We need an outdoor 38 kV vacuum circuit breaker in an earthed housing, for utilities replacing old breakers in small unmanned substations. Crews get there maybe once a year, so there must be no gas pressure or oil level to check. Plan on 300 a year. I'd like works cost under $22,000 each. We're an ordinary switchgear maker with sheet-metal, machining, welding, coating and vacuum-brazing shops plus a test bay. Our usual suppliers do castings, forgings, mouldings, extrusions, ceramics, springs, plating and electrical gear.

Ratings are 1200 A continuous, 200 kV impulse, and 25 kA for 3 s with a 65 kA peak, at 60 Hz. The earthing has to carry that 25 kA too. It must clear a fault within five cycles. Sites are –30 to +40 °C with rain, insects and medium pollution, so 20 mm of outdoor creepage per kV. The line drops are already strung at 475 mm between phases. Rear drops bolt to upright NEMA four-hole pads and can pull 500 N sideways; front ones bring their own fitting for a flat face with four M12 threads on a 44.45 mm square. The earth grid comes up to NEMA two-hole pads. We need 1200:5 multi-ratio current measurement on both sides of every phase.

Keep it inside 2.3 m wide, 2.1 m deep and 3.4 m high, with no bare live metal outside below 2.5 m. It has to come off the truck in one lift, 1.6 t at most. The station battery is 125 V DC on 10 A circuits, and it must still trip when that sags to 70 V. After closing, it should be ready to close again within 15 s. If the supply is dead, one person must be able to get it ready by hand with no more than 250 N.

# The design

## What the ratings ask for

Three things size this breaker: air gaps for 200 kV, copper for 1200 A, and enough stored energy to close three poles against a fault.

- **Gaps.** Tables for untested gaps ask for about 380 mm at 200 kV. The phases are fixed at 475 mm, and each pole is 137 mm wide over its bolt heads, so 338 mm remains. A type test is therefore unavoidable. I set 320 mm as the least gap and put an insulating barrier between phases.
- **Contacts.** At 65 kA they repel each other with about 10⁻⁷ × 65,000² × ln(38/2) = 1.2 kN, taking a contact spot of 2 mm radius. I aim for about 3 kN.
- **Battery.** Closing within about 70 ms cannot come straight from a 10 A circuit, so energy must be stored.

## Choices that shape the machine

| Question | Chosen | Alternative, and why it loses |
|---|---|---|
| Insulation round the bottles | air, in a sheet-metal housing | Gas needs a pressure to check. Epoxy-embedded poles are smaller, but need large moulds, and the allowed size already fits air. |
| Closing energy | springs, wound by a motor | A direct solenoid giving 158 J in 66 ms needs 158/0.066/125 = 19 A. It also can't be readied by hand. |
| Pole direction | horizontal, front to rear | An upright pole needs a long live link down to its lower end. Lying down, both ends take the same short link. |
| Pole heads | sand-cast aluminium | Milling a fixed head from a 100 × 124 × 200 mm block turns about two thirds into chips, 900 times a year. |

The housing is 1800 mm square. From the outer poles' bolt heads to the side walls there is 354 mm. The control cabinet stands between the legs, so the space that lifts the terminals also holds the drive.

## Getting 1200 A through an earthed box

Each phase enters by a porcelain bushing, crosses the bottle and leaves by another. The Ø30 conductor carries 1.7 A/mm², or about 2.0 at its thread root. The links are stacks of copper foil, 80 × 10 mm, slotted at the top so that heat and misalignment don't load the porcelain. A foil shunt of 75 × 8 mm feeds the moving stem at 2 A/mm²; 25 kA for 3 s warms it by about 35 K.

A mild-steel roof would close a magnetic ring round each conductor and heat up. The roof is stainless, and the conductor nuts are brass. Six current transformers hang under it, round the bushings' tails.

## Moving three contacts together

The contacts open 20 mm. One shaft under the floor turns 20° and lifts three insulating rods. Angled levers with arms of 72 and 50 mm turn each lift into contact travel. Once the contacts touch, the rods stand still, and the shaft's levers go on 5.9 mm and squeeze the contact springs. These reach 2570 N; less the opening spring's 460 N, and with air pressure on the bellows, about 3.2 kN arrives at the contact.

Closing puts 41 J into the contact springs and 32 J into the opening springs. Two closing springs give 79 J each, so about half is left for moving masses and friction. A cam and a toggle pass it on. The toggle can collapse wherever the cam stands, so a trip never waits for the cam.

A gear motor winds the springs through a ratchet: 16 turns at 120 rpm is 8 s. For hand charging, a lever slips over the rocker's tang.

The trip latch rests on a half-round shaft. That shaft runs in ball bearings and breaks away under 42 to 55 N, or about 110 N once the latch runs dry. So the trip coil is wound for 8 A: it has an estimated 200 N at 70 V, where a 2.5 A coil like the closing one would have only 75 N.

## How 300 a year sets the processes

At this volume I avoid stamping dies for the sheet-metal parts. Laser, brake and lathe make most pieces, and one casting shape serves both pole heads, with a fork added for the moving one. This is the main answer to the cost aim.

| Pieces | Material | Process and what it asks |
|---|---|---|
| Walls, door, cabinet | S235, 2.5 mm | laser, fold, powder coat; 2.5 mm inside bend radius |
| Floor; roof | S235; 304, 4 mm | large laser, fold; welded corners |
| Legs, skids | S235 sections | saw, drill |
| Bushings | porcelain | turn, glaze, fire; only the flange rim is ground |
| Conductors, caps | copper ETP | turn, thread, plate |
| Bottle shells | alumina, 304L, OFHC copper | fire, laser or turn, then vacuum braze; soft copper rings take the shrinkage |
| Contacts | copper-chromium | sinter, turn, slot |
| Pole heads | A356 | sand cast, mill; 2° draft, 3 mm stock |
| Post insulators | epoxy | cast round threaded inserts |
| Rods, struts | pultruded GRP | saw, drill |
| Levers, drive plates | S355, S235 | laser, then ream or bore in one setting |
| Cam, ratchet, latches, trip shaft | 16MnCr5 | laser, mill or turn, then case-harden and grind the working faces |
| Jack and cam shafts, stops | 42CrMo4 | turn, grind where they run |
| Earth bars | copper ETP | bend flat, drill, tin |

Bought in: motor, damper, bearings, switches, relays, terminals, heaters, door latches and fasteners.

## Building it from the cabinet up

1. Weld and coat the cabinet; bolt on legs and skids; fit the wired control panel.
2. Braze the bottles and build each pole on its channel.
3. Fit poles and drive to the floor, pin the rods, and set gap and wipe while everything is open.
4. Lower this deck onto the cabinet and raise the walls.
5. Lower the roof with its bushings and transformers, pack its rim and bolt it. Bolt the earth bars and land the cables.
6. Connect the links, hang the door, close the access panels, and test.

## Check against the brief

- **Size:** met; 2036 × 1846 × 3017 mm over hoods, handles and terminals, against 2300 × 2100 × 3400.
- **Mass:** met by estimate, at 1.4 to 1.5 t against 1.6 t, which may leave only 6%; to be weighed.
- **One lift:** to be tested; four lugs on the roof carry everything through the roof's bolts and the walls.
- **Live metal above 2.5 m:** met; the caps start at 2.80 m.
- **Phase spacing, line and earth faces:** met; 475 mm, NEMA pads, M12 threads on 44.45 mm.
- **Line pull of 500 N:** met for strength, but not yet for the seal under the cap. The spade sees 500 × 72/1800 = 20 MPa at its root when pulled across its flat, and annealed copper yields at about 70; the porcelain sees about 1.7 MPa at its clamp, and bears some 50 in bending. But only disc springs press the cap onto its gasket, and the pull tips it with 500 × 0.18 = 90 N m. Keeping the 90/66 mm gasket pressed all round takes about 90/0.0173 = 5.2 kN. Pressed to 3.5 mm each, as modelled, the springs give only about 4.5 kN. The nut has to press them to about 3.1 mm, for some 6 kN, and the seal then has to be tested.
- **Creepage:** met; about 880 mm against 760.
- **No gas or oil to check:** met; the vacuum and the damper are sealed.
- **Current measurement:** met; six 1200:5 transformers with five taps.
- **10 A circuits:** met in steady running for the close coil, at 2.5 A, and the motor, at 2 A rated. Not shown for the trip coil: its 8 A become 8/0.80 = 10 A at –30 °C. The motor's starting current is to be tested. Both surges must be checked against the breakers' trip curves and the contacts' ratings.
- **Ready in 15 s:** met, by calculation; 8 s.
- **Hand charging:** met, by calculation; 88 N m at about 0.6 m is 150 N, against 250 N.
- **200 kV:** to be tested. Gaps down to 338 mm are below the table value; the fixed spacing and a compact housing cause this, and it stays open. The field at the bolt heads has to be worked out before release, and the pole heads shrouded if it is too high.
- **1200 A heating; 25 kA and 65 kA in the main circuit:** to be tested.
- **Earthing at 25 kA for 3 s:** met by calculation, and to be tested. There is a bar on each side, but equal sharing isn't assured, so each side is sized to carry all 25 kA and has to be tested alone. Starting at 40 °C, one bar of 40 × 12 mm reaches about 87 °C, and beside a bolt hole 170 °C at most; at 6 mm thick it would reach about 285 °C and melt its tin. The stainless bosses in line with the bars are 56 mm across and reach about 105 °C, or 135 °C right under the narrower bar. Round such a boss the 4 mm roof alone offers only π × 56 × 4 = 700 mm², and 36 A/mm² would make stainless steel red-hot. So an 8 mm plate, 240 mm across, is welded round each boss, on the floor and on the roof. Plate and sheet together offer 2100 mm² at the boss, and 12 A/mm² leaves them at about 115 °C. At the plate's rim the sheet has π × 240 × 4 = 3000 mm²; even if half of that takes everything, 17 A/mm² leaves it at about 190 °C.
- **Five cycles:** to be tested; contact opening is estimated at 45 ms, before arcing.
- **Tripping at 70 V:** not shown for a dry latch, and to be tested. A greased latch needs up to 55 N, but a dry one, with twice the friction, about 110 N, and with one visit a year it may run dry. The trip coil's 2300 turns have 15.6 Ω, so at 70 V they give 70/15.6 × 2300 = 10,300 ampere-turns. That is what the close coil has at 125 V, and it pulls the same 200 N. With the copper at 100 °C, 200/1.31² = 117 N is left. That is only 6% over 110 N, and both are estimates, so the force has to be measured on an ungreased latch. The half-round also needs a lasting low-friction coating; the coil's 14 mm stroke leaves no room for a longer paddle.
- **–30 to +40 °C, rain, insects:** to be tested. Hoods, filters, screens, seals and two 150 W heaters serve it.
- **300 a year:** processes chosen for it; capacity is not yet checked, and needs the hours per unit in each shop.
- **Cost:** not costed; those hours and suppliers' prices have to be summed against $22,000. Folded sheet, air insulation and cast heads serve it.

Two more weak spots. The trip latch hits its stop with an estimated 10 J, more than the stop bar alone can absorb elastically, so it needs an endurance test. A bent bar could keep the latch from resetting for the next closing, so polyurethane buffers must take the blow. They have to carry the bar's ends in the drive plates, since the bar stands only 3 mm from the latch's resting arm; their size has to be worked out, also for –30 °C. And lifting the roof later means taking 30 transformer cores off their blocks first.

The model that follows doesn't yet have the latch buffers, so the latch's stop still falls short. They have to be in before the endurance test.

design.py (build123d, millimetres) builds the pieces and their assembly, and ends with product, the parts list, where each made piece names the folder of its shop programs. Its other words: bodies: what moves as one, the first standing still; joins: how the copies of a body hold; joints: a tree, each at 0 in the pose drawn; stops: copies that meet at the end of a range; loops: pins that close a linkage; followers: pushed along until they touch; springs: their two ends; order: each copy with the way it comes from, and how far; show: about six seconds of the product at work; stands: false if it is held, hung or bolted down; mounted: what a wall, door or bench holds; yearly: how many are made in a year; spec: the ratings, loads, sizes and flows of such a product; drives: what moves each axis; tools: tool points with their payload; harnesses: wires and cables with their ends, holds and runs, cut to length; fills: oil, gas, sand, potting or vacuum in a vessel, not drawn. Part 1 of 9:

FILE: design.py
"""Outdoor 38 kV, 1200 A dead-tank vacuum circuit breaker with a spring drive."""
import math

from build123d import *


X, Y, Z = Vector(1, 0, 0), Vector(0, 1, 0), Vector(0, 0, 1)
BOTH = (-1, 1)
STANDING = (Align.CENTER, Align.CENTER, Align.MIN)
HANGING = (Align.CENTER, Align.CENTER, Align.MAX)


def polar(radius, angle):
    return Vector(radius, 0).rotate(Axis.Z, angle)


def heading(way):
    return math.degrees(math.atan2(way.Y, way.X))


def knee(a, from_a, b, from_b):
    """Where two links meet, to the right of the line from a to b."""
    span = (b - a).length
    return a + polar(from_a, heading(b - a) - math.degrees(math.acos((from_a**2 + span**2 - from_b**2) / (2 * from_a * span))))


def spaced(count, pitch, middle=0):
    return [middle + (k - (count - 1) / 2) * pitch for k in range(count)]


def grid(x_pitch, y_pitch, middle=(0, 0)):
    return [(middle[0] + i * x_pitch / 2, middle[1] + j * y_pitch / 2) for i in BOTH for j in BOTH]


def circle(d, count=4, start=45):
    return [polar(d / 2, start + k * 360 / count) for k in range(count)]


# ---------------------------------------------------------------- sizes: standard parts
CLEAR = {4: 4.5, 5: 5.5, 6: 6.6, 8: 9, 10: 11, 12: 13.5, 16: 17.5}
COARSE = {4: 0.7, 5: 0.8, 6: 1, 8: 1.25, 10: 1.5, 12: 1.75, 16: 2}  # ISO 261 pitches
TAP_DRILL = {4: 3.3, 5: 4.2, 6: 5, 8: 6.8, 10: 8.5, 12: 10.2, 16: 14}
RUN_OUT = 2  # pitches of core hole under a blind thread
DRILL_POINT = 0.3  # of the diameter, at 118 degrees
HEXAGON = {6: (10, 4, 5.2), 8: (13, 5.3, 6.8), 10: (16, 6.4, 8.4), 12: (18, 7.5, 10.8), 16: (24, 10, 14.8), 30: (46, 18.7, 25.6)}  # flats, head, nut
WASHER = {10: (10.5, 20, 2), 12: (13, 24, 2.5)}  # ISO 7089: bore, outside, thickness
LOCK_WASHER = {5: (10, 5.3, 0.6), 8: (15, 8.4, 0.8)}  # DIN 6798 A, pressed flat: outside, bore, thickness
CONTACT_WASHER = {10: (22, 10.25, 1.6), 12: (27, 12.4, 1.8)}  # NF E 25-511; their teeth bite through the coat
CONICAL_WASHER = {8: (18, 8.4, 2), 10: (23, 10.5, 2.5), 12: (29, 13, 3), 16: (39, 17, 4)}  # DIN 6796, pressed flat
PLAIN_WASHER = (20, 10.5, 2)  # captive on an M10 bolt
E_CLIP = {8: (6, 12, 0.7), 10: (8, 16, 1), 12: (9, 18.5, 1.1), 16: (12, 23, 1.3)}  # DIN 6799 by shaft: groove, outside, thickness
NEMA_PITCH, NEMA_HOLE = 44.45, 14.3  # NEMA CC 1 pads
CLINCH_HOLE, SMALL_CLINCH_HOLE = 14, 8.7  # for self-clinching nuts M10 and M6
GLAND = {16: (20, 7.2, 3), 25: (30, 15, 5)}  # EN 62444 by thread: flats, bore, height of the lock nut
RIVET_PLAY = 0.2
PRESS = 0.04  # interference of a press fit
PIN_PLAY = 0.06  # of a pin that turns in a reamed hole
END_PLAY = 0.5  # between links on one pin
QUENCH_R = 1  # inside corners of hardened pieces
CROSS_PIN, MOTOR_PIN = 8, 5  # grooved pins, ISO 8740
KEY, KEY_SEAT, KEYWAY = (125, 10, 8), 5, 3.3  # DIN 6885 A; its depth in shaft and hub

# ---------------------------------------------------------------- sizes: housing
HALF_W = 900
HALF_D = 900  # depth
FLOOR_Z, ROOF_Z = 990, 2350
WALL_T, WALL_R = 2.5, 2.5  # sheet and inside bend radius
DECK_T, DECK_R = 4, 5  # floor and roof
WALL_BEND, DECK_BEND = WALL_T + WALL_R, DECK_T + DECK_R
FLOOR_TOP, CEILING = FLOOR_Z + DECK_T, ROOF_Z - DECK_T
GASKET_T, GASKET_SET, GASKET_W = 5, 4, 25  # free, squeezed
SPONGE_T = 6  # the roof's and the jambs' strips: soft closed-cell EPDM, 25 kPa at a third of squeeze
WALL_H = CEILING - GASKET_SET - FLOOR_Z
TOP_FLANGE = 40
CORNER_W = 90
PANEL_Y = HALF_D - WALL_T  # outer face of side panels and header
PANEL_EDGE, OPENING = 885, 467
ACCESS_Y, ACCESS_HALF, ACCESS_H = 872, 462, 925
JAMB_Y, JAMB_W = ACCESS_Y - WALL_T - GASKET_SET, 35
HEADER_Z = 1887
SILL_T, FLOOR_RIM = 10, 55
SILL_Y = ACCESS_Y - WALL_T
RIM_H, RIM_PLAY = 73, WALL_T  # the play is packed once the roof is down
RIM_HOLE = CLEAR[12]  # wide, for the folds' scatter
STIFFENER, STIFFENER_X, STIFFENER_Z, STIFFENER_L = (20, 30, 2), 410, FLOOR_Z + 100, 815  # behind the access panels' edges
ROOF_HALF_W, ROOF_HALF_D = HALF_W + RIM_PLAY + DECK_T, HALF_D + RIM_PLAY + DECK_T
ROOF_BOLT_Z, BASE_BOLT_Z = 2300, 1018
HEADER_BOLTS, PANEL_ROOF_BOLTS, PANEL_BASE_BOLTS = (220,), (540, 786), (540, 687, 786)
ROOF_BOLTS = [s * x for s in BOTH for x in HEADER_BOLTS + PANEL_ROOF_BOLTS]
WALL_BASE_BOLTS = spaced(5, 393)
ACCESS_BOLTS = spaced(6, 145)
CORNER_RIVET_X, CORNER_RIVETS = 858, spaced(5, 221, 1624)
HEADER_RIVET_Y, HEADER_RIVETS = 881, spaced(2, 280, 2110)
HANDLE_X, HANDLE_Z, HANDLE_SPAN, HANDLE_OUT, HANDLE_D, HANDLE_R = 262, 1413, 376, 45, 12, 18
LABEL_AT, LABEL_SIZE, TAG_SIZE, TAG_HOLE, TIE_R, TIE_D = (8, 1122), (94, 27, 0.3), (100, 142, 0.5), 10, 28, 1.6
LUG_X, LUG_SIZE, LUG_SCREW_UP, LUG_BEVEL = -722, (36, 60, 22), 20, 3
LUG_THREAD, LUG_WIRE_X, LUG_WIRE_D, LUG_WIRE_DEPTH = 14.5, 5, 12, 19
HOOD_HALF, HOOD_OUT, HOOD_Z, HOOD_H, HOOD_SLOPE, HOOD_T = 700, 114, 1936, 258, 27, 2
HOOD_LIP, HOOD_FLANGE = 36, 30
HOOD_RIVETS = [(s * (HOOD_HALF + 17), z) for s in BOTH for z in (40, 270)]
SCREEN_SCREW = (52, 32)  # out from the wall, up from the hood's edge
VENTS, VENT_SIZE, VENT_Z = spaced(8, 160), (120, 110), 2110
MESH_SIZE, MESH_RIVETS = (1290, 156, 1.5), [(y, s * 66) for y in spaced(3, 620) for s in BOTH]
RIB_Y, RIB_SIZE = 225, (40, 60, 3)
LIFT_X, LIFT_T, LIFT_FOOT, LIFT_HOOK = 878, 10, 120, (18, 36)
TRAY_T, TRAY_UP, LIGHT_T = 3, 4, 1.5  # filter trays; pockets, cowls and wireways

# ---------------------------------------------------------------- sizes: stand and cabinet
SKID_X, SKID_SIZE, SKID_L, ANCHOR_Y, ANCHOR_D = 603, (80, 30, 3), 1800, 760, 22
CAB_HALF_W, CAB_HALF_D, CAB_Z = 581, 600, 95
CAB_H, CAB_RETURN, CAB_FLANGE = FLOOR_Z - CAB_Z, 30, 45
LEG_Y, LEG_W, LEG_D, LEG_T, LEG_PLATE_T = 480, 60, 80, 6, 8
LEG_Z = SKID_SIZE[1] + LEG_PLATE_T
LEG_H = FLOOR_Z - LEG_PLATE_T - LEG_Z
GUSSET = (112, 160)
BEARER_H, BEARER_T, BOTTOM_RIM = 45, 5, 25
FOOT_STUD, LEG_TOP_BOLTS = 31, (36, 140)  # out from the leg's web
LEG_BOLTS = (250, 800)
EARTH_PAD_Z, EARTH_PAD_W, EARTH_PAD_Y = 400, 70, LEG_Y + LEG_D / 2
BOND_W, BOND_T, BOND_R, BOND_END, BOND_BOSS = 40, 12, 18, 28, (56, 25)  # each side carries 25 kA for 3 s alone
EARTH_PLATE = (240, BOND_BOSS[0] + 0.2, 8)  # spreads the current from a boss into the sheet: outside, bore, thickness
BOND_X, BOND_Y, BOND_OUT, BOND_UP = CAB_HALF_W + LEG_W + 43, 750, 115, 75  # the bosses; the upper bar's way behind them; the lower bar's bolt over the pad's middle
FLOOR_BOSS_H = 46
BOND_LOW, BOND_HIGH = spaced(2, FLOOR_BOSS_H, FLOOR_Z + DECK_T / 2)
BOND_RISE, BOND_REACH, BOND_DROP = CEILING - BOND_BOSS[1] - BOND_HIGH, BOND_Y - EARTH_PAD_Y, BOND_LOW - EARTH_PAD_Z - BOND_UP
BOND_LUG_D, BOND_LUG_HOLES = 14.5, spaced(2, NEMA_PITCH, BOND_DROP + BOND_UP)  # over the pad's NEMA holes, down from the floor's boss
CAB_BOLTS, CAB_BOLT_Y = spaced(4, 330), CAB_HALF_D - 27
DOOR_Y, DOOR_Z, DOOR_HALF_W, DOOR_HALF_H, DOOR_LIP = -685, 551, 456, 424, 25
DOORWAY, COLLAR_LIP, DOOR_SEAL_T, DOOR_SEAL_SET = 390, 22, 10, 6.5  # the sponge seal takes 1.4 kN, or 35 N on each handle
COLLAR_Y = DOOR_Y + WALL_T + DOOR_SEAL_SET
KNUCKLE_D, KNUCKLE_L, HINGE_PIN_D, KNUCKLE_BORE = 18, 34, 10, 10.3
LEAF_T = 2
HINGE_X, HINGE_Y, HINGES = -DOOR_HALF_W - LEAF_T - KNUCKLE_D / 2, -668, (287, 862)
HINGE_L = 3 * KNUCKLE_L + END_PLAY
DOOR_SWING = 110
LATCH_X, LATCHES, LATCH_BARREL, LATCH_SCREW, LATCH_SQUARE = 430, (366, 840), 19, 70, 9
TONGUE_Y, TONGUE_T, TONGUE_W, TONGUE_LAND, TONGUE_RAMP = COLLAR_Y + WALL_T, 4, 34, 3, 12
POCKET_Z, POCKET_RIVETS = 302, (260, 94)
POCKET_DEEP, POCKET_H, POCKET_UP = 12, 250, 50  # its sheet keeps the papers off the close knob
PLATE_AT, PLATE_SIZE = (302, 902), (117, 41, 0.8)
STAY_DOOR, STAY_FRAME, STAY_T, STAY_RISE = Vector(-265, -655), Vector(-200, -622), 4, 6
STAY_Z = DOOR_Z - DOORWAY + 16
DOOR_AXIS = Vector(HINGE_X, HINGE_Y)
STAY_REACH = (DOOR_AXIS + (STAY_DOOR - DOOR_AXIS).rotate(Axis.Z, -DOOR_SWING) - STAY_FRAME).length
GLAND_WINDOW, GLAND_SCREWS = (300, 50), (330, 80)
BREATHERS, BREATHER, BREATHER_MAT, COWL_OUT = ((-380, 260), (380, 740)), 120, 15, 45  # low and high in the cabinet's back
COWL_HALF, COWL_DROP = 105, 20
COWL_SCREWS = grid(2 * COWL_HALF + 28, 160)

# ---------------------------------------------------------------- sizes: bushings
PHASES, ROW_Y = spaced(3, 475), 430
PAD_Z = ROOF_Z + 6  # raised seats keep the gaskets out of standing water
BUSHING_Z = PAD_Z + GASKET_SET  # underside of the porcelain's flange
SHED_D, SHED_PITCH, SHEDS, TOP_SHED_Z, CORE_D = 205, 48.5, 8, 2778, 124
CAP_D, CAP_Z, CAP_H = 130, 2800, 35
FLANGE_D, FLANGE_H, PORCELAIN_BORE, ROOF_HOLE = 240, 28, 66, 152
TAIL_Z, TAIL_D, TAIL_RIB_D, TAIL_RIBS, TAIL_PITCH = 1840, 100, 136, 8, 42
CLAMP_RING, CLAMP_CIRCLE, CUSHION_FREE, CUSHION_T, GASKET_STOP_D = (300, 170, 12), 256, 3, 2.5, 178  # the studs centre the ground flange
CLAMP_SPLIT = 4  # between the halves of ring and cushion
FLANGE_GASKET_W = 10  # 60 Shore A; narrow, so that a light clamp seats the flange on its stop
CONDUCTOR_D, CONDUCTOR_PITCH, CONDUCTOR_END_Z = 30, 2, 1715  # the M30 x 2 stem of a 1250 A bushing
CONDUCTOR_L, CONDUCTOR_THREADS, CAP_SPIGOT, CAP_THREAD = CAP_Z + CAP_H - CONDUCTOR_END_Z, (110, 50), 10, 22
CONNECTOR_T, CONNECTOR_BOLTS = 40, spaced(2, 50)
BAR_HOLES = (20, 60)  # from a bar's end
BARREL_D, BARREL_H, SPADE_SIZE, SPADE_OFFSET, SPADE_LAP = 50, 82, (80, 100, 15), 7, 55
SPADE_HOLES = grid(NEMA_PITCH, NEMA_PITCH, (0, SPADE_SIZE[1] - 16 - NEMA_PITCH / 2))
FOOT_D, FOOT_T, FOOT_BOLTS, BARREL_SPIGOT, CONDUCTOR_EDGE = 108, 10, circle(80, 4, 0), 32, 1.5  # the terminal's foot
THRUST_D, THRUST_T, DISC_H = 90, 12, 3.5
CT_CORE, CT_BUILD, CT_CIRCLE, CT_PLATE_T, CT_RING_T, CT_LEAD_Z, CT_LEAD_HOLE = (240, 176, 70), 6, 276, 6, 3, 20, 12
CT_TOP, CT_STUDS = CEILING - CT_RING_T, circle(CT_CIRCLE, 3, 0)
CT_Z = CT_TOP - CT_PLATE_T - CT_BUILD - CT_CORE[2]
SCREEN = (160, 156, 110)  # outside, bore, length

# ---------------------------------------------------------------- sizes: poles, all
# Points of the linkage are (y, z), and its angles run from +y toward +z.
CHANNEL_HALF, CHANNEL_FOOT, CHANNEL_H, CHANNEL_L, CHANNEL_BOLT_X = 75, 140, 70, 876, 120
POST_Y, POST_H, POST_CIRCLE, POST_HOLE = 255, 420, 76, 14  # post insulator ends: four M12 on 76
INSERT_D, INSERT_H, INSERT_EDGE, INSERT_THREAD = 100, 36, 6, 25
POST_Z = FLOOR_TOP + CHANNEL_H
HEAD_Y, HEAD_W, HEAD_WALL, HEAD_DOWN, HEAD_UP, HEAD_BASE, HEAD_PAD = 183, 100, 25, 90, 110, 20, 16
POLE_Z = POST_Z + POST_H + HEAD_DOWN
STRUT_Z, STRUT_W, STRUT_T, STRUT_SPAN, STRUT_THREAD = 76, 25, 10, 2 * HEAD_Y + HEAD_WALL, 22
BAR_W, BAR_T, BAR_R, BAR_EDGE, BAR_START, BAR_ACROSS = 80, 10, 15, 3, 30, 40
BAR_REACH, BAR_FOOT = ROW_Y - CONNECTOR_T / 2 - HEAD_Y, CONDUCTOR_END_Z - POLE_Z - HEAD_UP
HEAD_TOE, HEAD_LIP, HEAD_CORNER = POST_Y - HEAD_Y + INSERT_D / 2, BAR_START + sum(BAR_HOLES), 9
HEAD_STOCK, HEAD_DRAFT, BOSS_D, BOSS_STOCK, FORK_THROAT = 3, 2, 24, 1.5, 18
PAD_HOLES = [(x, BAR_START + y) for x in spaced(2, BAR_ACROSS) for y in BAR_HOLES]
CERAMIC, SEAL_RING, SEAL_FOOT, END_PLATE_T, SHIELD_RING_T, SHIELD_LAND = (140, 124, 165), (130, 127, 5), 120, 4, 2, 6
BOTTLE_L = 2 * (CERAMIC[2] + SEAL_RING[2] + END_PLATE_T) + SHIELD_RING_T
GUIDE_D, GUIDE_FLANGE, CENTRING_D = 44, 5, 56
BOTTLE_Y = 2 * GUIDE_FLANGE - HEAD_Y  # the moving end
SHIELD_D, SHIELD_T, BELLOWS = 112, 1.5, (60, 46, 80)
STEM_D, STEM_NECK, STEM_OUT, CONTACT_D, CONTACT_T, CONTACT_SPIGOT = 32, 40, 96, 76, 14, (20, 4)
STEM_FLATS, STEM_FLATS_END = 28, END_PLATE_T + 2  # they run in the guide bush, and take a spanner, so that the bellows is never twisted
CONTACT_DIMPLE, CONTACT_SLOT, CONTACT_SLOT_X = 2, 4, 23
GAP, STEM_TAP, STEM_THREAD, TERMINAL_D, TERMINAL_THREAD = 20, 16, 32, 60, 40
MOVING_FACE = (BOTTLE_L - GAP) / 2
STEM_SHOULDER = END_PLATE_T + BELLOWS[2] + SHIELD_T
CLAMP_SIZE, CLAMP_GAP, CLAMP_BOLTS, SHUNT_T, FOIL_T = (75, 36, 50), 2, spaced(2, 52), 8, 0.1
CLAMP_Y, CLAMP_TOP = BOTTLE_Y - STEM_OUT + CLAMP_SIZE[1] / 2, CLAMP_SIZE[2] / 2
PRESSURE_T, BAR_SLOT = 4, 6  # the plates over and under the stem clamp; the sideways play of the bus link's upper bolts
EYE_OUT, GUIDE_LINK, LEVER_T, LINK_T, POLE_PIN = 29, 40, 15, 8, 12
EYE_FLAT, EYE_NECK, EYE_END = 15, 18, EYE_OUT + 25
FORK_W = LEVER_T + 2 * (END_PLAY + LINK_T)
STEM_ARM, ROD_ARM = 50, 72
LEVER_SWING = math.degrees(math.asin(GAP / 2 / STEM_ARM))  # to each side
EYE = Vector(BOTTLE_Y - STEM_OUT - EYE_OUT, POLE_Z)
LINK_END = EYE - X * GUIDE_LINK
PIVOT = LINK_END - polar(STEM_ARM, 90 + LEVER_SWING)
FORK_AT = Vector(0, -PIVOT.X - HEAD_Y, PIVOT.Y - POLE_Z)  # in the moving head
ROD_TOP = PIVOT + polar(ROD_ARM, 180 + LEVER_SWING)
ROD_Y, ROD_D, ROD_SOCKET_D, ROD_SOCKET, CLEVIS_DROP, CLEVIS_THROAT, ROD_HOLE = ROD_TOP.X, 25, 36, 40, 28, 20, 66
BARRIERS, BARRIER_SIZE, BARRIER_Z, BARRIER_BOLTS, BARRIER_BOLT_Z = spaced(2, PHASES[2]), (1100, 900, 4), 1050, spaced(3, 360), 1090
BARRIER_FEET = [(x + 32, y) for x in BARRIERS for y in spaced(2, 540)]

# ---------------------------------------------------------------- sizes: spring drive, all
PHASE_ARM, TOGGLE_ARM, TOGGLE_LEAD, JACK_SWING = 100, 115, 40, 20
JACK_OPEN = 180 + JACK_SWING / 2
JACK = Vector(ROD_Y - polar(PHASE_ARM, JACK_OPEN).X, 825)
TRUNNION = JACK + polar(PHASE_ARM, JACK_OPEN)
ROD_STROKE = GAP * ROD_ARM / STEM_ARM
WIPE = 2 * (JACK - TRUNNION).Y - ROD_STROKE  # 5.9 at the rod, 4.1 at the contact
JACK_D, HUB_D, TRUNNION_D, TRUNNION_FLAT, SEAT_T, SHANK_D, SHANK_HOLE, SHAFT_EDGE = 35, 55, 30, 10, 4, 12, 12.2, 1.5
# Coil springs: outside diameter, wire, fitted length, free length, active coils
CONTACT_SPRING = (44, 8, 112, 132, 9)  # 1990 to 2570 N, which gives 2.4 to 3.2 kN at the contact
OPENING_SPRING = (50, 4.5, 118, 162, 7)  # 280 to 460 N, against 150 N of air pressure at the rod
CLOSING_SPRING = (48, 7, 190, 290, 20.5)  # 520 to 1730 N, 79 J each
LATCH_SPAN, RESET_SPAN, POST_NECK = 46, 76, 4.4  # from post to post; the hooks lie in the posts' necks
LATCH_SPRING, RESET_SPRING, PADDLE_SPRING = (8, 0.8, LATCH_SPAN + POST_NECK + 0.8, 37, 28), (10, 1.1, RESET_SPAN + POST_NECK + 1.1, 55, 35), (10, 0.8, 26, 36, 8)
COLLAR_Z = POST_Z - DECK_T - OPENING_SPRING[2]
ROD_FOOT, ROD_THREAD = COLLAR_Z - TRUNNION.Y + TRUNNION_FLAT + 28, 32  # the nut starts on 8 of thread while the spring is still free
CAM = JACK - Y * 226
CAM_JOURNAL, CAM_HEX, CAM_CORNERS, CAM_T, ROLLER_R, TOGGLE_PIN, LINK_W, BANANA_T = 30, 32, 36, 15, 16, 16, 28, 6
NEEDLE_CAGE, RACE_PLAY = (20, TOGGLE_PIN, 13), 0.03  # DIN 5405 K 16 x 20 x 13; the cam roller and its pin are its races
MAIN_LINK, BANANA, HATCHET_ARM, HATCHET_SET, HATCHET_R, HATCHET_HEAD = 110, 174, 60, 258, 70, 55
HATCHET = CAM + Vector(-140, 15)
HATCHET_PIN = HATCHET + polar(HATCHET_ARM, HATCHET_SET)
TOGGLE_TOP = JACK + polar(TOGGLE_ARM, JACK_OPEN + TOGGLE_LEAD)
ROLLER = knee(HATCHET_PIN, BANANA, TOGGLE_TOP, MAIN_LINK)
ROLLER_CLOSED = knee(HATCHET_PIN, BANANA, JACK + polar(TOGGLE_ARM, JACK_OPEN + TOGGLE_LEAD - JACK_SWING), MAIN_LINK)
RESET_GAP = 0.5  # under the roller when open, so that the trip latch can fall back
ROLLER_REACH = ROLLER_R + 0.1  # with the play of its needles and pins
CAM_BASE, CAM_RIM, CAM_RISE, CAM_NOSE = (ROLLER - CAM).length - ROLLER_R - RESET_GAP, (ROLLER_CLOSED - CAM).length - ROLLER_REACH, 148, 50
CAM_START, CAM_BLEND = heading(ROLLER - CAM), 60
CAM_NOSE_AT = polar(CAM_RIM - CAM_NOSE, CAM_START - CAM_RISE)  # the middles of the two lifting arcs
CAM_FLANK_AT = polar((CAM_NOSE_AT.length**2 - (CAM_NOSE - CAM_BASE) ** 2) / (2 * (CAM_NOSE_AT.dot(polar(1, CAM_START)) + CAM_NOSE - CAM_BASE)), CAM_START)
CAM_FLANK = CAM_BASE + CAM_FLANK_AT.length
ROLLER_TRIPPED = knee(CAM, CAM_RIM + ROLLER_REACH, TOGGLE_TOP, MAIN_LINK)
HATCHET_SWING = (heading(knee(HATCHET, HATCHET_ARM, ROLLER_TRIPPED, BANANA) - HATCHET) - HATCHET_SET) % 360
BANANA_X = CAM_T / 2 + END_PLAY
MAIN_LINK_X = BANANA_X + BANANA_T + END_PLAY
CHEEK_X, ROLLER_GRIP = MAIN_LINK_X + LINK_T + END_PLAY, 2 * (MAIN_LINK_X + LINK_T) + 0.3
FRAME_X, FRAME_T, FRAME_R, FRAME_FLANGE, FRAME_BOLTS = 75, 6, 8, 62, spaced(2, 160)
FRAME_OUT = FRAME_X + FRAME_T
CHANNEL_BOLT_YS = [JACK.X + y for y in FRAME_BOLTS] + [100, 380]
CHANNEL_BOLTS = [(x + s * CHANNEL_BOLT_X, y) for x in PHASES for s in BOTH for y in CHANNEL_BOLT_YS]
JACK_BEARING, CAM_BEARING, CIRCLIP = (35, 62, 14), (30, 62, 16), (65, 2.15, 2)  # 6007 and 6206; DIN 472 for 62: groove, its width, thickness
# The jack shaft from its middle outward, as (diameter, length): the hubs and the floating outer bearings slide on g6, the middle bearings are pressed on k5.
JACK_SLIDE, JACK_SEAT, JACK_LAND = JACK_D - 0.02, JACK_D + 0.01, JACK_BEARING[2] + 2
JACK_STEPS = [(JACK_SLIDE, 2 * FRAME_OUT), (JACK_SEAT, JACK_LAND), (JACK_D - 1, PHASES[2] - 2 * (FRAME_OUT + JACK_LAND)), (JACK_SLIDE, 2 * FRAME_OUT + JACK_LAND)]
KEY_FLOOR, HUB_BORE = JACK_D / 2 - KEY_SEAT, JACK_D + 0.05
HOUSING_D, HOUSING_FLANGE, HOUSING_PILOT, HOUSING_SCREWS = 100, 8, 70, circle(88, 3, 90)
HANGER_HOLES = [(x, 90) for x in spaced(2, 110)] + [(0, -47)]  # for the fixture; the upper two also take the guard
LATCH_SHAFT, TRIP_BITE, TRIP_SWING, PADDLE_X, PADDLE_FLAT, PADDLE_W, PADDLE_T, PADDLE_DOWN, PADDLE_UP = 16, 20, 28, 25, 5, 20, 3, 31, 20
TRIP_NOTCH, PADDLE_SEAT = CAM_T + 4, PADDLE_W + 2 * QUENCH_R + 0.3
TRIP_BEARING = (15, 28, 7)  # 6902
TRIP = HATCHET + Vector(-HATCHET_R - 0.4, -LATCH_SHAFT / 2)
PUSH_Y = TRIP.X - PADDLE_FLAT - PADDLE_T  # where the plungers' tips rest
FRONT_Y, FRONT_T, FRONT_Z, FRONT_H = PUSH_Y - PADDLE_SPRING[2], 3, 365, 565  # the front plate's inner face
FRONT_SCREWS = [Vector(FRONT_Y + 22, z) for z in (540, 905)]
COIL_STROKE, COIL_SCREWS, COUNTER_AT, COUNTER_SCREWS = 14, grid(30, 112), (25, 825), spaced(2, 60)
YOKE_W, YOKE_HALF, YOKE_FOOT, YOKE_H, YOKE_T, BOBBIN_D, BOBBIN_CHEEK, WINDING_D, KNOB_SHROUD = 60, 43, 64, 87, 4, 70, 2, 68, (45, 41, 32)
COIL_TUBE, POLE_FLANGE, POLE_SPIGOT, POLE_SEAT, PLUNGER_D, PUSH_PIN, PUSH_SOCKET, KNOB_STUD, KNOB_THREAD = (28, 27), 6, 16, 24, 26.7, 8, 12, 10, 12
COIL_TURNS, COIL_WIRE, COIL_AMPS = 4100, 0.53, 2.5  # close coil: 50 ohms at 125 V
TRIP_TURNS, TRIP_WIRE, TRIP_AMPS = 2300, 0.71, 8  # trip coil: 15.6 ohms at 125 V
COIL_PULL, COIL_PULL_LOW, TRIP_PULL_LOW = 200, 75, 200  # newtons at rest, at 125 V and at 70 V; the trip coil's at 70 V
BOBBIN_L, BOBBIN_CORE, TUBE_HOLE, PLUNGER_TOP = YOKE_H - YOKE_T - POLE_FLANGE, COIL_TUBE[0] + 3, COIL_TUBE[0] + 0.5, YOKE_H + COIL_STROKE + 1
PLUNGER_NOSE, PUSH_TIP = POLE_SEAT + COIL_STROKE + 1, FRONT_Y - FRONT_T - PUSH_Y
OUTER_CLIP = FRAME_OUT + 0.2
LATCH_JOURNAL, LATCH_SPACER = 22, (28, 23, FRAME_X - CAM_T / 2 - END_PLAY)  # the latch shaft between the plates; the tubes beside the trip latch: outside, bore, length
WHEEL_T, STUD_COLLAR, PIVOT_D = 10, 12, 12
WHEEL_X = FRAME_X - STUD_COLLAR - WHEEL_T  # ratchet, pawls and close latch
ROCKER_X, DISC_X = WHEEL_X - STUD_COLLAR - FRAME_T, 1 - FRAME_X
TEETH, TOOTH_TIP, TOOTH_ROOT, ROOT_R, TOOTH_LAND = 30, 75, 66, 1.3, 0.6  # two teeth are left out, so that the motor runs free once the springs are charged
TOOTH_PITCH, ROCKER_STROKE, LAST_PUSH = 360 / TEETH, 15.5, 3  # the last stroke ends so far short of the close latch; the springs, past centre, do the rest
OVERRUN = (ROCKER_STROKE - TOOTH_PITCH) / 2  # each pawl passes its tooth by so much before it takes the load
DRIVE_PAWL, PAWL_PIVOT, PAWL_POST = 289, Vector(79, -62), Vector(1, -24)  # the pivot for a tip at angle 0, and the post from the pivot
PAWL_NOSE = 2.5  # clears the teeth's roots, so that only the ground faces bear
FIRST_TOOTH = DRIVE_PAWL + ROCKER_STROKE + LAST_PUSH
HOLDING_PAWL, PAWL_LIFT = DRIVE_PAWL + ROCKER_STROKE - OVERRUN + 12 * TOOTH_PITCH, 3.85
PAWL_PIVOTS, PAWL_TURNS = [CAM + PAWL_PIVOT.rotate(Axis.Z, angle) for angle in (DRIVE_PAWL, HOLDING_PAWL)], (DRIVE_PAWL, HOLDING_PAWL - PAWL_LIFT)
POST_D, FIXTURE_CIRCLE = 6, 100
PAWL_POSTS = [pivot + PAWL_POST.rotate(Axis.Z, angle) for pivot, angle in zip(PAWL_PIVOTS, PAWL_TURNS)]
PAWL_ANCHORS = [post + polar(LATCH_SPAN, angle) for post, angle in zip(PAWL_POSTS, PAWL_TURNS)]
ROCKER_TANG, ROCKER_TAIL, ROCKER_W, ROCKER_SWING, SLEEVE_D, SLEEVE_BORE, SLEEVE_COLLAR, SPACER_D = 205, 330, 24, 30, 45, CAM_CORNERS + 0.1, 50, 40
ECCENTRIC_R, THROW, MOTOR_D, MOTOR_SHAFT, MOTOR_SCREWS, MOTOR_PIN_X = 28, 14, 76, 14, 60, 57
ECCENTRIC_X, ECCENTRIC_T, ECCENTRIC_HUB = ROCKER_X - 2, FRAME_T + 4, (24, 34)
MOTOR = CAM + polar(108, ROCKER_TAIL) + polar(ROCKER_W / 2 + ECCENTRIC_R - THROW, ROCKER_TAIL - 90)
ROCKER_POST = CAM + polar(60, ROCKER_TANG)
ROCKER_ANCHOR = ROCKER_POST + polar(RESET_SPAN, 130)
HATCHET_POST = HATCHET + polar(34, 152)
HATCHET_ANCHOR = HATCHET_POST + polar(RESET_SPAN, 58)
PIVOT_THREAD, RELIEF = 11.5, 3
STOP_ANGLE, DISC_R, DISC_LOBE, LOBE_R, LOBE_LAG, CLOSE_SWING = 140, 62, 4, 16, 4.5, 11
STOP_RACE, STOP_ROLLER_D, STOP_ROLLER_W, STOP_SHANK = 10, 19, 9.8, 8  # yoke roller RSTO 6, on a hardened pin
LOBE = polar(DISC_R + DISC_LOBE - LOBE_R, -LOBE_LAG)
STOP_ROLLER = CAM + polar(50, STOP_ANGLE)
CLOSE_PROP = 130
CLOSE_LATCH = STOP_ROLLER + polar(CLOSE_PROP, STOP_ANGLE + 90)
CLOSE_PUSH = Vector(PUSH_Y, CLOSE_LATCH.Y - 95)
CLOSE_POST = CLOSE_LATCH + polar(60, 228)
CLOSE_ANCHOR = CLOSE_POST + polar(LATCH_SPAN, 138)
COILS = [(-WHEEL_X - WHEEL_T / 2, CLOSE_PUSH.Y), (PADDLE_X, TRIP.Y - PADDLE_DOWN)]  # close, trip: (x, z)
CRANK_R, CRANK_X, CRANK_T, SPRING_WAY, PAST_CENTRE, SPRING_EYE_T = 35, 104, 20, 65, 8, 18
CRANK_PIN, ANCHOR = CAM + polar(CRANK_R, SPRING_WAY + PAST_CENTRE), CAM + polar(309, SPRING_WAY)
SPRING_X, SPRING_GUIDE, SPRING_COLLAR, CRANK_BORE, CRANK_SHOULDER = CRANK_X + CRANK_T + 10, 30, (50, 6), CAM_JOURNAL + 0.04, 16
ANCHOR_X, ANCHOR_PIN_X, ANCHOR_SPIGOT, ANCHOR_SOCKET, ANCHOR_BORE, ANCHOR_BLADE = FRAME_OUT + END_PLAY, 45, 25, 52, 23, 25
SPRING_SEAT = (ANCHOR - CRANK_PIN).length - TRUNNION_FLAT - SEAT_T - CLOSING_SPRING[2]
CAGE_NUT, CAGE_END, CAGE_THREAD = 286, 320, 40  # from the spring rod's collar
ARM_L, ARM_W, ARM_X, TIE_BAR_D, TIE_THREAD = 232, 24, 56, 16, 17
TIE_BARS = [
    JACK + polar(160, JACK_OPEN) + polar((ARM_W + TIE_BAR_D) / 2, JACK_OPEN + 90),  # the open stop
    HATCHET + polar(62, 180 - HATCHET_HEAD) + polar(TIE_BAR_D / 2 + 0.3, 90 - HATCHET_HEAD),  # the trip latch's two stops
    HATCHET + polar(66, 180 + HATCHET_SWING) + polar(TIE_BAR_D / 2, 270 + HATCHET_SWING),
    CAM + Vector(140, 170),
    CAM + Vector(140, -160),
]
TAPPET_Y, TAPPET_D, TAPPET_OUT, DAMPER_STROKE, TAPPET_SCREWS = JACK.X - 200, 10, 10, 20, (22, 66)
TAPPET_L, TAPPET_SIDE = 48, 10
TAPPET = Vector(TAPPET_Y, JACK.Y + (TAPPET_Y - JACK.X) * math.tan(math.radians(JACK_OPEN)) + (ARM_W + TAPPET_D) / 2 / math.cos(math.radians(JACK_OPEN)))  # the middle of a round tip under the arm
LIMIT_LIFT = LOBE.X + math.sqrt((LOBE_R + TAPPET_D / 2) ** 2 - LOBE.Y**2) - DISC_R - TAPPET_D / 2
LIMIT, LIMIT_SCREWS, LIMIT_BACK = CAM + X * (DISC_R + LIMIT_LIFT + TAPPET_D / 2), (22, 52), FRAME_X + DISC_X + WHEEL_T / 2
TAPPET_HOLES = [TAPPET + Vector(s * TAPPET_SIDE, -z) for s, z in zip(BOTH, TAPPET_SCREWS)]
LIMIT_HOLES = [LIMIT + Vector(y, -s * TAPPET_SIDE) for s, y in zip(BOTH, LIMIT_SCREWS)]
CAM_SPACER = (-DISC_X - WHEEL_T - CAM_T / 2 - FRAME_T) / 2
FLAG_PIVOT, FLAG_CAM_R, FLAG_THROW, FLAG_W, FLAG_T, FLAG_SIZE, FLAG_SWING = CAM + Vector(-65, -60), 30, 8, 16, 3, 26, 12
FLAG_CAM_X = DISC_X + WHEEL_T + CAM_SPACER
FLAG_X = FLAG_CAM_X + (FRAME_T - FLAG_T) / 2
FLAG_TAIL = heading(CAM - FLAG_PIVOT) - math.degrees(math.asin((FLAG_CAM_R + FLAG_THROW + FLAG_W / 2) / (CAM - FLAG_PIVOT).length))
BLOCK_ARM, BLOCK_T, BLOCK_PIN, BLOCK_GUIDE, CUT_PLAY = 130, 4, 10, 16, 0.25
BLOCK_X = 2 * WASHER[BLOCK_PIN][2] - ARM_X
BLOCK_GRIP = ARM_X + LINK_T + BLOCK_X + BLOCK_T + 0.3
BLOCK_EYE, BLOCK_RAISED = [JACK + polar(BLOCK_ARM, angle) for angle in (JACK_OPEN, JACK_OPEN - JACK_SWING)]
AUX_CASE, AUX_L, AUX_SHAFT, AUX_SQUARE, AUX_CRANK, AUX_LINK = 44, 105, 16, 10, 32, 100
AUX_LINK_X = -BLOCK_X - BLOCK_T
AUX_CRANK_X = AUX_LINK_X - 2 * WASHER[BLOCK_PIN][2] - LINK_T
AUX_PIN = BLOCK_EYE - Y * AUX_LINK
AUX_AXIS = AUX_PIN - polar(AUX_CRANK, math.degrees(math.asin((BLOCK_EYE - JACK).Y / AUX_CRANK)))  # the crank swings 45 degrees to each side
AUX_SCREWS = circle(45, 2)
AUX_HOLES = [AUX_AXIS + p for p in AUX_SCREWS]
LATCH_PEG = CLOSE_LATCH + Vector(102, 2.5).rotate(Axis.Z, STOP_ANGLE - 90)
COVER_Y, COVER_Z, COVER_SIZE, COVER_T = -415, 545, (90, 285, 410), 2  # the guards over the closing springs
COVER_SCREWS = [Vector(COVER_Y - 16, z) for z in (655, 905)]
PHASE_GUARD = (155, 140, 70)  # along the jack shaft, to each side of it, and below it
HAND_LEVER, HOLSTER_AT, HOLSTER_H = (35, 10, 1.5), Vector(250, DOOR_Y + WALL_T, 300), 160
HAND_LEVER_L, HAND_SOCKET, HAND_BEND, HAND_BEND_R = 380, 130, 30, 110

# ---------------------------------------------------------------- sizes: controls, all
WELD_BOSS_D, WELD_BOSS_H, SIDE_X = 22, 12, WALL_T - CAB_HALF_W  # the bosses are tapped M8, and leave the outer sheets unpierced
BOARD_Y, BOARD_W, BOARD_H, BOARD_FLANGE = -330, 892, 648, 45
BOARD_TOWER, BOARD_STEP, BOARD_WINGS = (168, 364), 454, (432, 252)  # where its high part begins and ends; where it steps down; its heights to the left and right of that
BOARD_X, BOARD_Z, BOARD_BOLT_Y = SIDE_X + WELD_BOSS_H, CAB_Z + WALL_T, BOARD_Y + 27
PANEL_FEET, PANEL_BOSSES = [(x, BOARD_BOLT_Y) for x in spaced(3, 330, -135.5)], (300, 480)
# The terminal strip's nets, six ways to a line. Neighbours of one net are bridged; None is a spare way.
TERMINALS = [
    "L1", "L1", "N1", "N1", "HEAT", "HEAT",
    "PE", "PE", "PE", "PE", "PE", "PE",
    "PE", "N", "L", None, "T+", "T-",
    "TP", "TP", "TP", "TP", "TRIP", "TRIP",
    "TC", "TC", "TN", "TN", "C+", "C+",
    "C-", "C-", "REMOTE", "CLOSE", "CLOSE", "PERMIT",
    "AUX43", "AUX44", "AUX53", "AUX54", "AUX63", "AUX64",
    "AUX91", "AUX92", "AUX101", "AUX102", "AUX111", "AUX112",
    "AUX121", "AUX122", "ALARM1", "ALARM2", "SEAL", "SEAL",
    "READY", "READY", "CC", "CC", "OPEN", "CHARGED",
    "CLOSED", "CLOSED", "CP", "CP", "CP", None,
    "CN", "CN", "CN", "CN", "CN", None,
    "MP", "MP", "MN", "MN", "MN", "WIND",
    "M+", "M-", "PE", "PE", "N1", "HEAT",
]
RAIL_X, RAIL_L, RAIL_H, RAIL_SLOTS, RAILS = -310, 175, 7.5, 25, (716, 596)  # protection relay, front shorting blocks; every device faces the doorway
MODULE_X, MODULE_Z, MODULE_RAIL_L = -256, 411, 275
STRIP_X, STRIP_Z, STRIP_RAIL_X, STRIP_RAIL_L = 32, 210, -50, 700
# Rail devices: ways, pitch, height, depth to the shoulder and to the nose
MODULE, RELAY, SMALL_RELAY, CONTACTOR = [(ways, pitch, 90, 44, 68) for ways, pitch in ((2, 17.8), (6, 17.8), (4, 8.9), (3, 11.8))]
SHORTING_BLOCK, TERMINAL_STRIP, END_STOP = (6, 8, 56, 36, 46), (len(TERMINALS), 6, 60, 24, 48), (1, 9.5, 50, 24, 30)
MODULES, SHORTING_BLOCKS, WAYS = spaced(7, 36, MODULE_X), spaced(3, 54, RAIL_X), spaced(*TERMINAL_STRIP[:2], STRIP_X)
ENTRY_W, ENTRY_L, ENTRY_DEEP = 4.4, 10, 20  # a clamp's mouth for the ferrule, and how far it lies before the rail
# Each way of the strip has three clamps: up from the rail's middle, out from its lips. The station's lies back, clear of the sweep of the door's stay.
CLAMPS = {"panel": (TERMINAL_STRIP[2] / 2, 12.5), "device": (18, 38.5), "station": (-TERMINAL_STRIP[2] / 2, 12.5)}
# Slotted ducts, as length and width. All three begin at the left, where the side duct joins the other two.
DUCT_DEEP, DUCT_WALL, DUCT_BEAD, DUCT_SLOT, DUCT_PITCH, DUCT_START = 80, 2, (0.8, 6), 12, 18, -463
MAIN_DUCT, UPPER_DUCT, SIDE_DUCT, DUCT_Z, UPPER_DUCT_Z, DRIVE_DROP_X = (756, 60), (342, 40), (144, 60), 305, 507, -112
DUCT_X, UPPER_DUCT_X, SIDE_DUCT_X = [DUCT_START + size / 2 for size in (MAIN_DUCT[0], UPPER_DUCT[0], SIDE_DUCT[1])]
DUCT_SCREWS = {MAIN_DUCT: spaced(3, 330), UPPER_DUCT: spaced(2, 250), SIDE_DUCT: spaced(2, 100)}
EARTH_BAR_X, EARTH_BAR_Z, EARTH_BAR, EARTH_BAR_SCREWS, EARTH_WAYS = -290, 145, (230, 20, 5), spaced(2, 204), spaced(5, 39)
RAIL_SCREWS = [(x, z) for middle, z, length, count in (*[(RAIL_X, z, RAIL_L, 2) for z in RAILS], (MODULE_X, MODULE_Z, MODULE_RAIL_L, 2), (STRIP_RAIL_X, STRIP_Z, STRIP_RAIL_L, 4))
               for x in spaced(count, (length - RAIL_SLOTS) / (count - 1), middle)]
DUCT_HOLES = [*[(DUCT_X + x, DUCT_Z) for x in DUCT_SCREWS[MAIN_DUCT]], *[(UPPER_DUCT_X + x, UPPER_DUCT_Z) for x in DUCT_SCREWS[UPPER_DUCT]], *[(SIDE_DUCT_X, MODULE_Z + z) for z in DUCT_SCREWS[SIDE_DUCT]]]
BOARD_SCREWS = [(x - BOARD_X, 0, z - BOARD_Z) for x, z in [*RAIL_SCREWS, *DUCT_HOLES, *[(EARTH_BAR_X + x, EARTH_BAR_Z) for x in EARTH_BAR_SCREWS]]]
HEATERS, HEATER_SCREWS, SEAT_H, GUARD_T = (Vector(390, -200, BOARD_Z), Vector(-548, -680, FLOOR_TOP)), spaced(2, 230), 30, 1  # in the cabinet, in the housing
SWITCH_PANEL_AT, SWITCH_PANEL, SWITCH_BOSSES = Vector(370, WALL_T + WELD_BOSS_H - CAB_HALF_D, 720), (370, 140), (60, 150)
PILOTS, PILOT_ROWS, PILOT_HOLE, PILOT_BACK = spaced(3, 55, -85), spaced(2, 60), 22.5, 45  # 22 mm devices
PILOT_PITCH, CLIP_AXIS = 6, 8  # between a device's clamps; the strap's clips
GLAND_PLATE_AT, GLANDS, GLAND_PLATE_T = (-56, -395), spaced(6, 48), 6
WIRE_HOLE, WIRE_WAY, HEATER_HOLE, HEATER_WAY = 52, (-530, -LEG_Y), 16.3, (HEATERS[1].X, -538)
WIREWAY_W, WIREWAY_H, WIREWAY_Y, WIREWAY_Z, WALL_X = 60, 36, 670, 2189, WALL_T - HALF_W
ROOF_WIREWAY_L, WALL_WIREWAY_L, RISER_Y, RISER_Z, RISER_SIZE = 1360, 1610, -800, 1165, (WIREWAY_W, WIREWAY_W, 2)  # the riser stands in the corner, over 425 from what is live
RISER_L = WIREWAY_Z - RISER_Z - 19
LUG_PALM = 1  # ring lugs
EARTH_BOSSES = Vector(-DOORWAY, -630, 760), Vector(-260, DOOR_Y + WALL_T, 760), Vector(SIDE_X, -400, 200)  # on the collar, the door and the cabinet's side
STRAP_D, STRAP_CLIP_DROP, STRAP_SAG = 5, 100, 160
DOOR_SWITCH_X, DOOR_SWITCH_DROP, LAMP_AT, LAMP_D, LAMP_L, LAMP_AXIS = -340, 24, Vector(-470, WALL_T - CAB_HALF_D, 700), 32, 350, 20
LAMP_SOCKET = (11, 8, 9)
DOOR_SWITCH_SCREWS = [(LIMIT_BACK + WALL_T, s * TAPPET_SIDE, -z) for s, z in zip(BOTH, LIMIT_SCREWS)]

# ---------------------------------------------------------------- sizes: what holds the wiring, all
TIE_SLOT, TIE_BRIDGE = (9, 4), 12  # a pair of slots for a cable tie, and from one to the other
PLATE_TIE_HOLE, PLATE_TIE_BRIDGE = 7, 16  # holes take their place in the drive plate
LACING_D, LACING_R, LACING_OUT, LACING_SHORT, LACING_LONG = 6, 10, 30, 160, 480  # bars to tie looms to, fillet-welded round both feet
LEFT_LACING, RIGHT_LACING = Vector(SIDE_X, -515, 660), Vector(-SIDE_X, -450, 520)
LAMP_LACING, DUCT_LACING = LAMP_AT + Vector(-7, 0, -270), Vector(SIDE_X, -458, DUCT_Z)
BEARER_LACING = Vector(-720, (BEARER_T - LEG_D) / 2 - LEG_Y, FLOOR_TOP + BEARER_H)
WALL_LACING = Vector(WALL_X, -660, BEARER_LACING.Z + LACING_OUT)
ROOF_WIREWAY_X = WALL_X + WIREWAY_W + 4 + ROOF_WIREWAY_L / 2
ROOF_TIES, WALL_TIES, WIREWAY_DROP = [-595, *spaced(7, PHASES[2] / 3), 595], [*spaced(9, -147), -722], RISER_Y + 60
PILOT_TIES = [*[(x + 27.5, 0) for x in PILOTS], (105, -40)]  # on the switch panel
RELAY_TIE, TAIL_TIE, FLANGE_TIE = (-222, 662), (305, DUCT_Z), (BOARD_Y + 26, 200)  # on the control panel: (x, z); on its right flange: (y, z)
FRONT_TIES = [(-20, 770), (-52, 548)]  # on the front plate: (x, z)
AUX_TIES, COIL_TIE, LIMIT_TIES = [Vector(-455, z) for z in (585, 440)], Vector(-488, 440), [Vector(-190, 505), Vector(-270, 436)]  # on the left drive plate: (y, z)

AUX_HOLE, MOTOR_OUTLET, OUTLET = 30, 150, (16, 14)  # for the auxiliary switch's leads; along the motor to its gland; that gland's diameter and height


# ---------------------------------------------------------------- sketches and features that many pieces share
def at(point, z_dir=Z, x_dir=None):
    return Plane(point, x_dir or (Y if abs(z_dir.X) > 0.9 else X), z_dir).location


def outline(corners, plane=Plane.XY):
    """A polygon of corners (u, v) or (u, v, radius)."""
    with BuildSketch(plane) as shape:
        Polygon(*[corner[:2] for corner in corners], align=None)
        for radius in sorted({corner[2] for corner in corners if len(corner) > 2}):
            points = shape.vertices()
            fillet([min(points, key=lambda p: math.dist((p.X, p.Y), corner[:2])) for corner in corners if corner[2:] == (radius,)], radius)
    return shape.sketch


def folded(line, t, r, plane=Plane.XY):
    """The section of a bent sheet: one face follows the line, and the metal lies to its left."""
    points = [Vector(p) for p in line]
    lefts = [Z.cross(b - a).normalized() for a, b in zip(points, points[1:])]
    face, back = [], []
    for point, before, after in zip(points, lefts[:1] + lefts, lefts + lefts[-1:]):
        turn = before.cross(after).Z
        radii = ((), ()) if abs(turn) < 1e-6 else ((r + t,), (r,)) if turn > 0 else ((r,), (r + t,))
        behind = point + (before + after) * (t / (1 + before.dot(after)))
        face.append((point.X, point.Y, *radii[0]))
        back.append((behind.X, behind.Y, *radii[1]))
    return outline(face + back[::-1], plane)


def trough(half, height, t, r, plane):
    return folded([(-half, height), (-half, 0), (half, 0), (half, height)], t, r, plane)


def hat(half, foot, height, t, r, plane):
    """Half the width over the crown, and over the feet."""
    side = [(foot, t), (half, t), (half, height)]
    return folded(side + [(-u, v) for u, v in reversed(side)], t, r, plane)


def fold_pan(half_x, half_y, height, t, r):
    """A sheet on z = 0 with four edges folded up; the corners close to a welding gap."""
    extrude(trough(half_x, height, t, r, Plane.XZ), half_y - t - r, both=True)
    extrude(trough(half_y, height, t, r, Plane.YZ), half_x - t - r, both=True)
    with Locations((0, 0, height)):
        with GridLocations(0, 2 * half_y - t, 1, 2):
            Box(2 * (half_x - t - 0.3), t, height - t - r - t, align=HANGING)
        with GridLocations(2 * half_x - t, 0, 2, 1):
            Box(t, 2 * (half_y - t - 0.3), height - t - r - t, align=HANGING)


def box_section(width, height, wall, plane):
    with BuildSketch(plane) as shape:
        RectangleRounded(width, height, 1.5 * wall)
        RectangleRounded(width - 2 * wall, height - 2 * wall, wall / 2, mode=Mode.SUBTRACT)
    return shape.sketch


def channel_section(width, height, wall, plane):
    with BuildSketch(plane) as shape:
        Rectangle(width, height, align=(Align.CENTER, Align.MIN))
        with Locations((0, wall)):
            Rectangle(width - 2 * wall, height, align=(Align.CENTER, Align.MIN), mode=Mode.SUBTRACT)
    return shape.sketch


def drill(d, points, along=Z, depth=None):
    """Holes through all, or to a depth from the points."""
    with Locations(*[at(point, along) for point in points]):
        Hole(d / 2, depth)


def tap(d, points, along, depth):
    """Blind threads, with the core hole under them."""
    drill(d, points, along, depth)
    drill(TAP_DRILL[d], points, along, depth + RUN_OUT * COARSE[d])


def tie_slots(places, t):
    """A bridge between two slots at each place on a sheet's face; the loom runs along the place's x."""
    with BuildSketch(*[Plane(place) for place in places]) as slots, GridLocations(0, TIE_BRIDGE, 1, 2):
        SlotOverall(*TIE_SLOT)
    extrude(slots.sketch, -t, mode=Mode.SUBTRACT)


def turn(corners):
    """A body of revolution about z from corners (radius, z) or (radius, z, rounding)."""
    revolve(outline(corners, Plane.XZ), Axis.Z)


def stepped(steps, start=0, edge=0.5):
    """A shaft along z from (diameter, length) steps, with both ends chamfered."""
    corners, z = [], start
    for d, length in steps:
        corners += [(d / 2, z), (d / 2, z + length)]
        z += length
    first, last = steps[0][0] / 2, steps[-1][0] / 2
    turn([(0, start), (first - edge, start), (first, start + edge), *corners[1:-1], (last, z - edge), (last - edge, z), (0, z)])


def blend(shape, hub, r):
    """Rounds the corners where arms leave a hub of that radius, or one another."""
    fillet([p for p in shape.vertices() if hub - 0.01 < p.center().length < hub + r / 2 and p.X < hub - 0.01], r)


def clip_end(d, play=0):
    """The steps of a pin's end that take a DIN 6799 clip."""
    return [(E_CLIP[d][0], E_CLIP[d][2] + 0.05), (d - play, 3)]


def ring(outside, bore, height):
    with BuildPart() as piece:
        Cylinder(outside / 2, height, align=STANDING)
        Hole(bore / 2)
    return piece.part


def slab(length, width, t, corner=0, holes=(), d=0):
    with BuildPart() as piece:
        Box(length, width, t, align=STANDING)
        if corner:
            fillet(piece.edges().filter_by(Axis.Z), corner)
        if holes:
            drill(d, holes)
    return piece.part


def clevis_pin(d, grip):
    """The head lies under z = 0; the clip's groove begins at the grip."""
    with BuildPart() as piece:
        stepped([(d + 4, 3), (d - PIN_PLAY, grip), *clip_end(d, PIN_PLAY)], -3)
    return piece.part


# ---------------------------------------------------------------- standard parts
def hexagon(flats, height):
    corner, bevel = flats / math.sqrt(3), flats / 16
    with BuildSketch() as shape:
        RegularPolygon(corner, 6)
    extrude(shape.sketch, height)
    revolve(outline([(0, 0), (flats / 2 - 0.1, 0), (corner + 0.1, bevel), (corner + 0.1, height - bevel), (flats / 2 - 0.1, height), (0, height)], Plane.XZ), Axis.Z, mode=Mode.INTERSECT)


def make_bolt(d, length):  # ISO 4017
    with BuildPart() as piece:
        hexagon(*HEXAGON[d][:2])
        Cylinder(d / 2, length, align=HANGING)
    return piece.part


def make_nut(d, height=None):  # ISO 4032, or ISO 4035 and ISO 7040 by their heights
    with BuildPart() as piece:
        hexagon(HEXAGON[d][0], height or HEXAGON[d][2])
        Hole(d / 2)
    return piece.part


def make_washer_bolt(d, length, washer):  # with a captive washer, ISO 10644; z = 0 under the washer
    with BuildPart() as piece:
        with Locations((0, 0, washer[2])):
            add(make_bolt(d, length))
        Cylinder(washer[0] / 2, washer[2], align=STANDING)
    return piece.part


def make_washer_nut(d, height=None):  # with a captive conical washer
    with BuildPart() as piece:
        with Locations((0, 0, CONICAL_WASHER[d][2])):
            add(make_nut(d, height))
        add(ring(*CONICAL_WASHER[d]))
    return piece.part


def make_flange_nut():  # DIN 6923 M10, with a serrated face
    with BuildPart() as piece:
        hexagon(15, 10)
        turn([(0, 0), (10.9, 0), (10.9, 1.5), (7, 3), (0, 3)])
        Hole(5)
    return piece.part


def make_clinch_nut():
    with BuildPart() as piece:
        stepped([(CLINCH_HOLE + 2 * PRESS, 2.2), (17.4, 7.5)], -2.2, 0.2)
        Hole(5)
    return piece.part
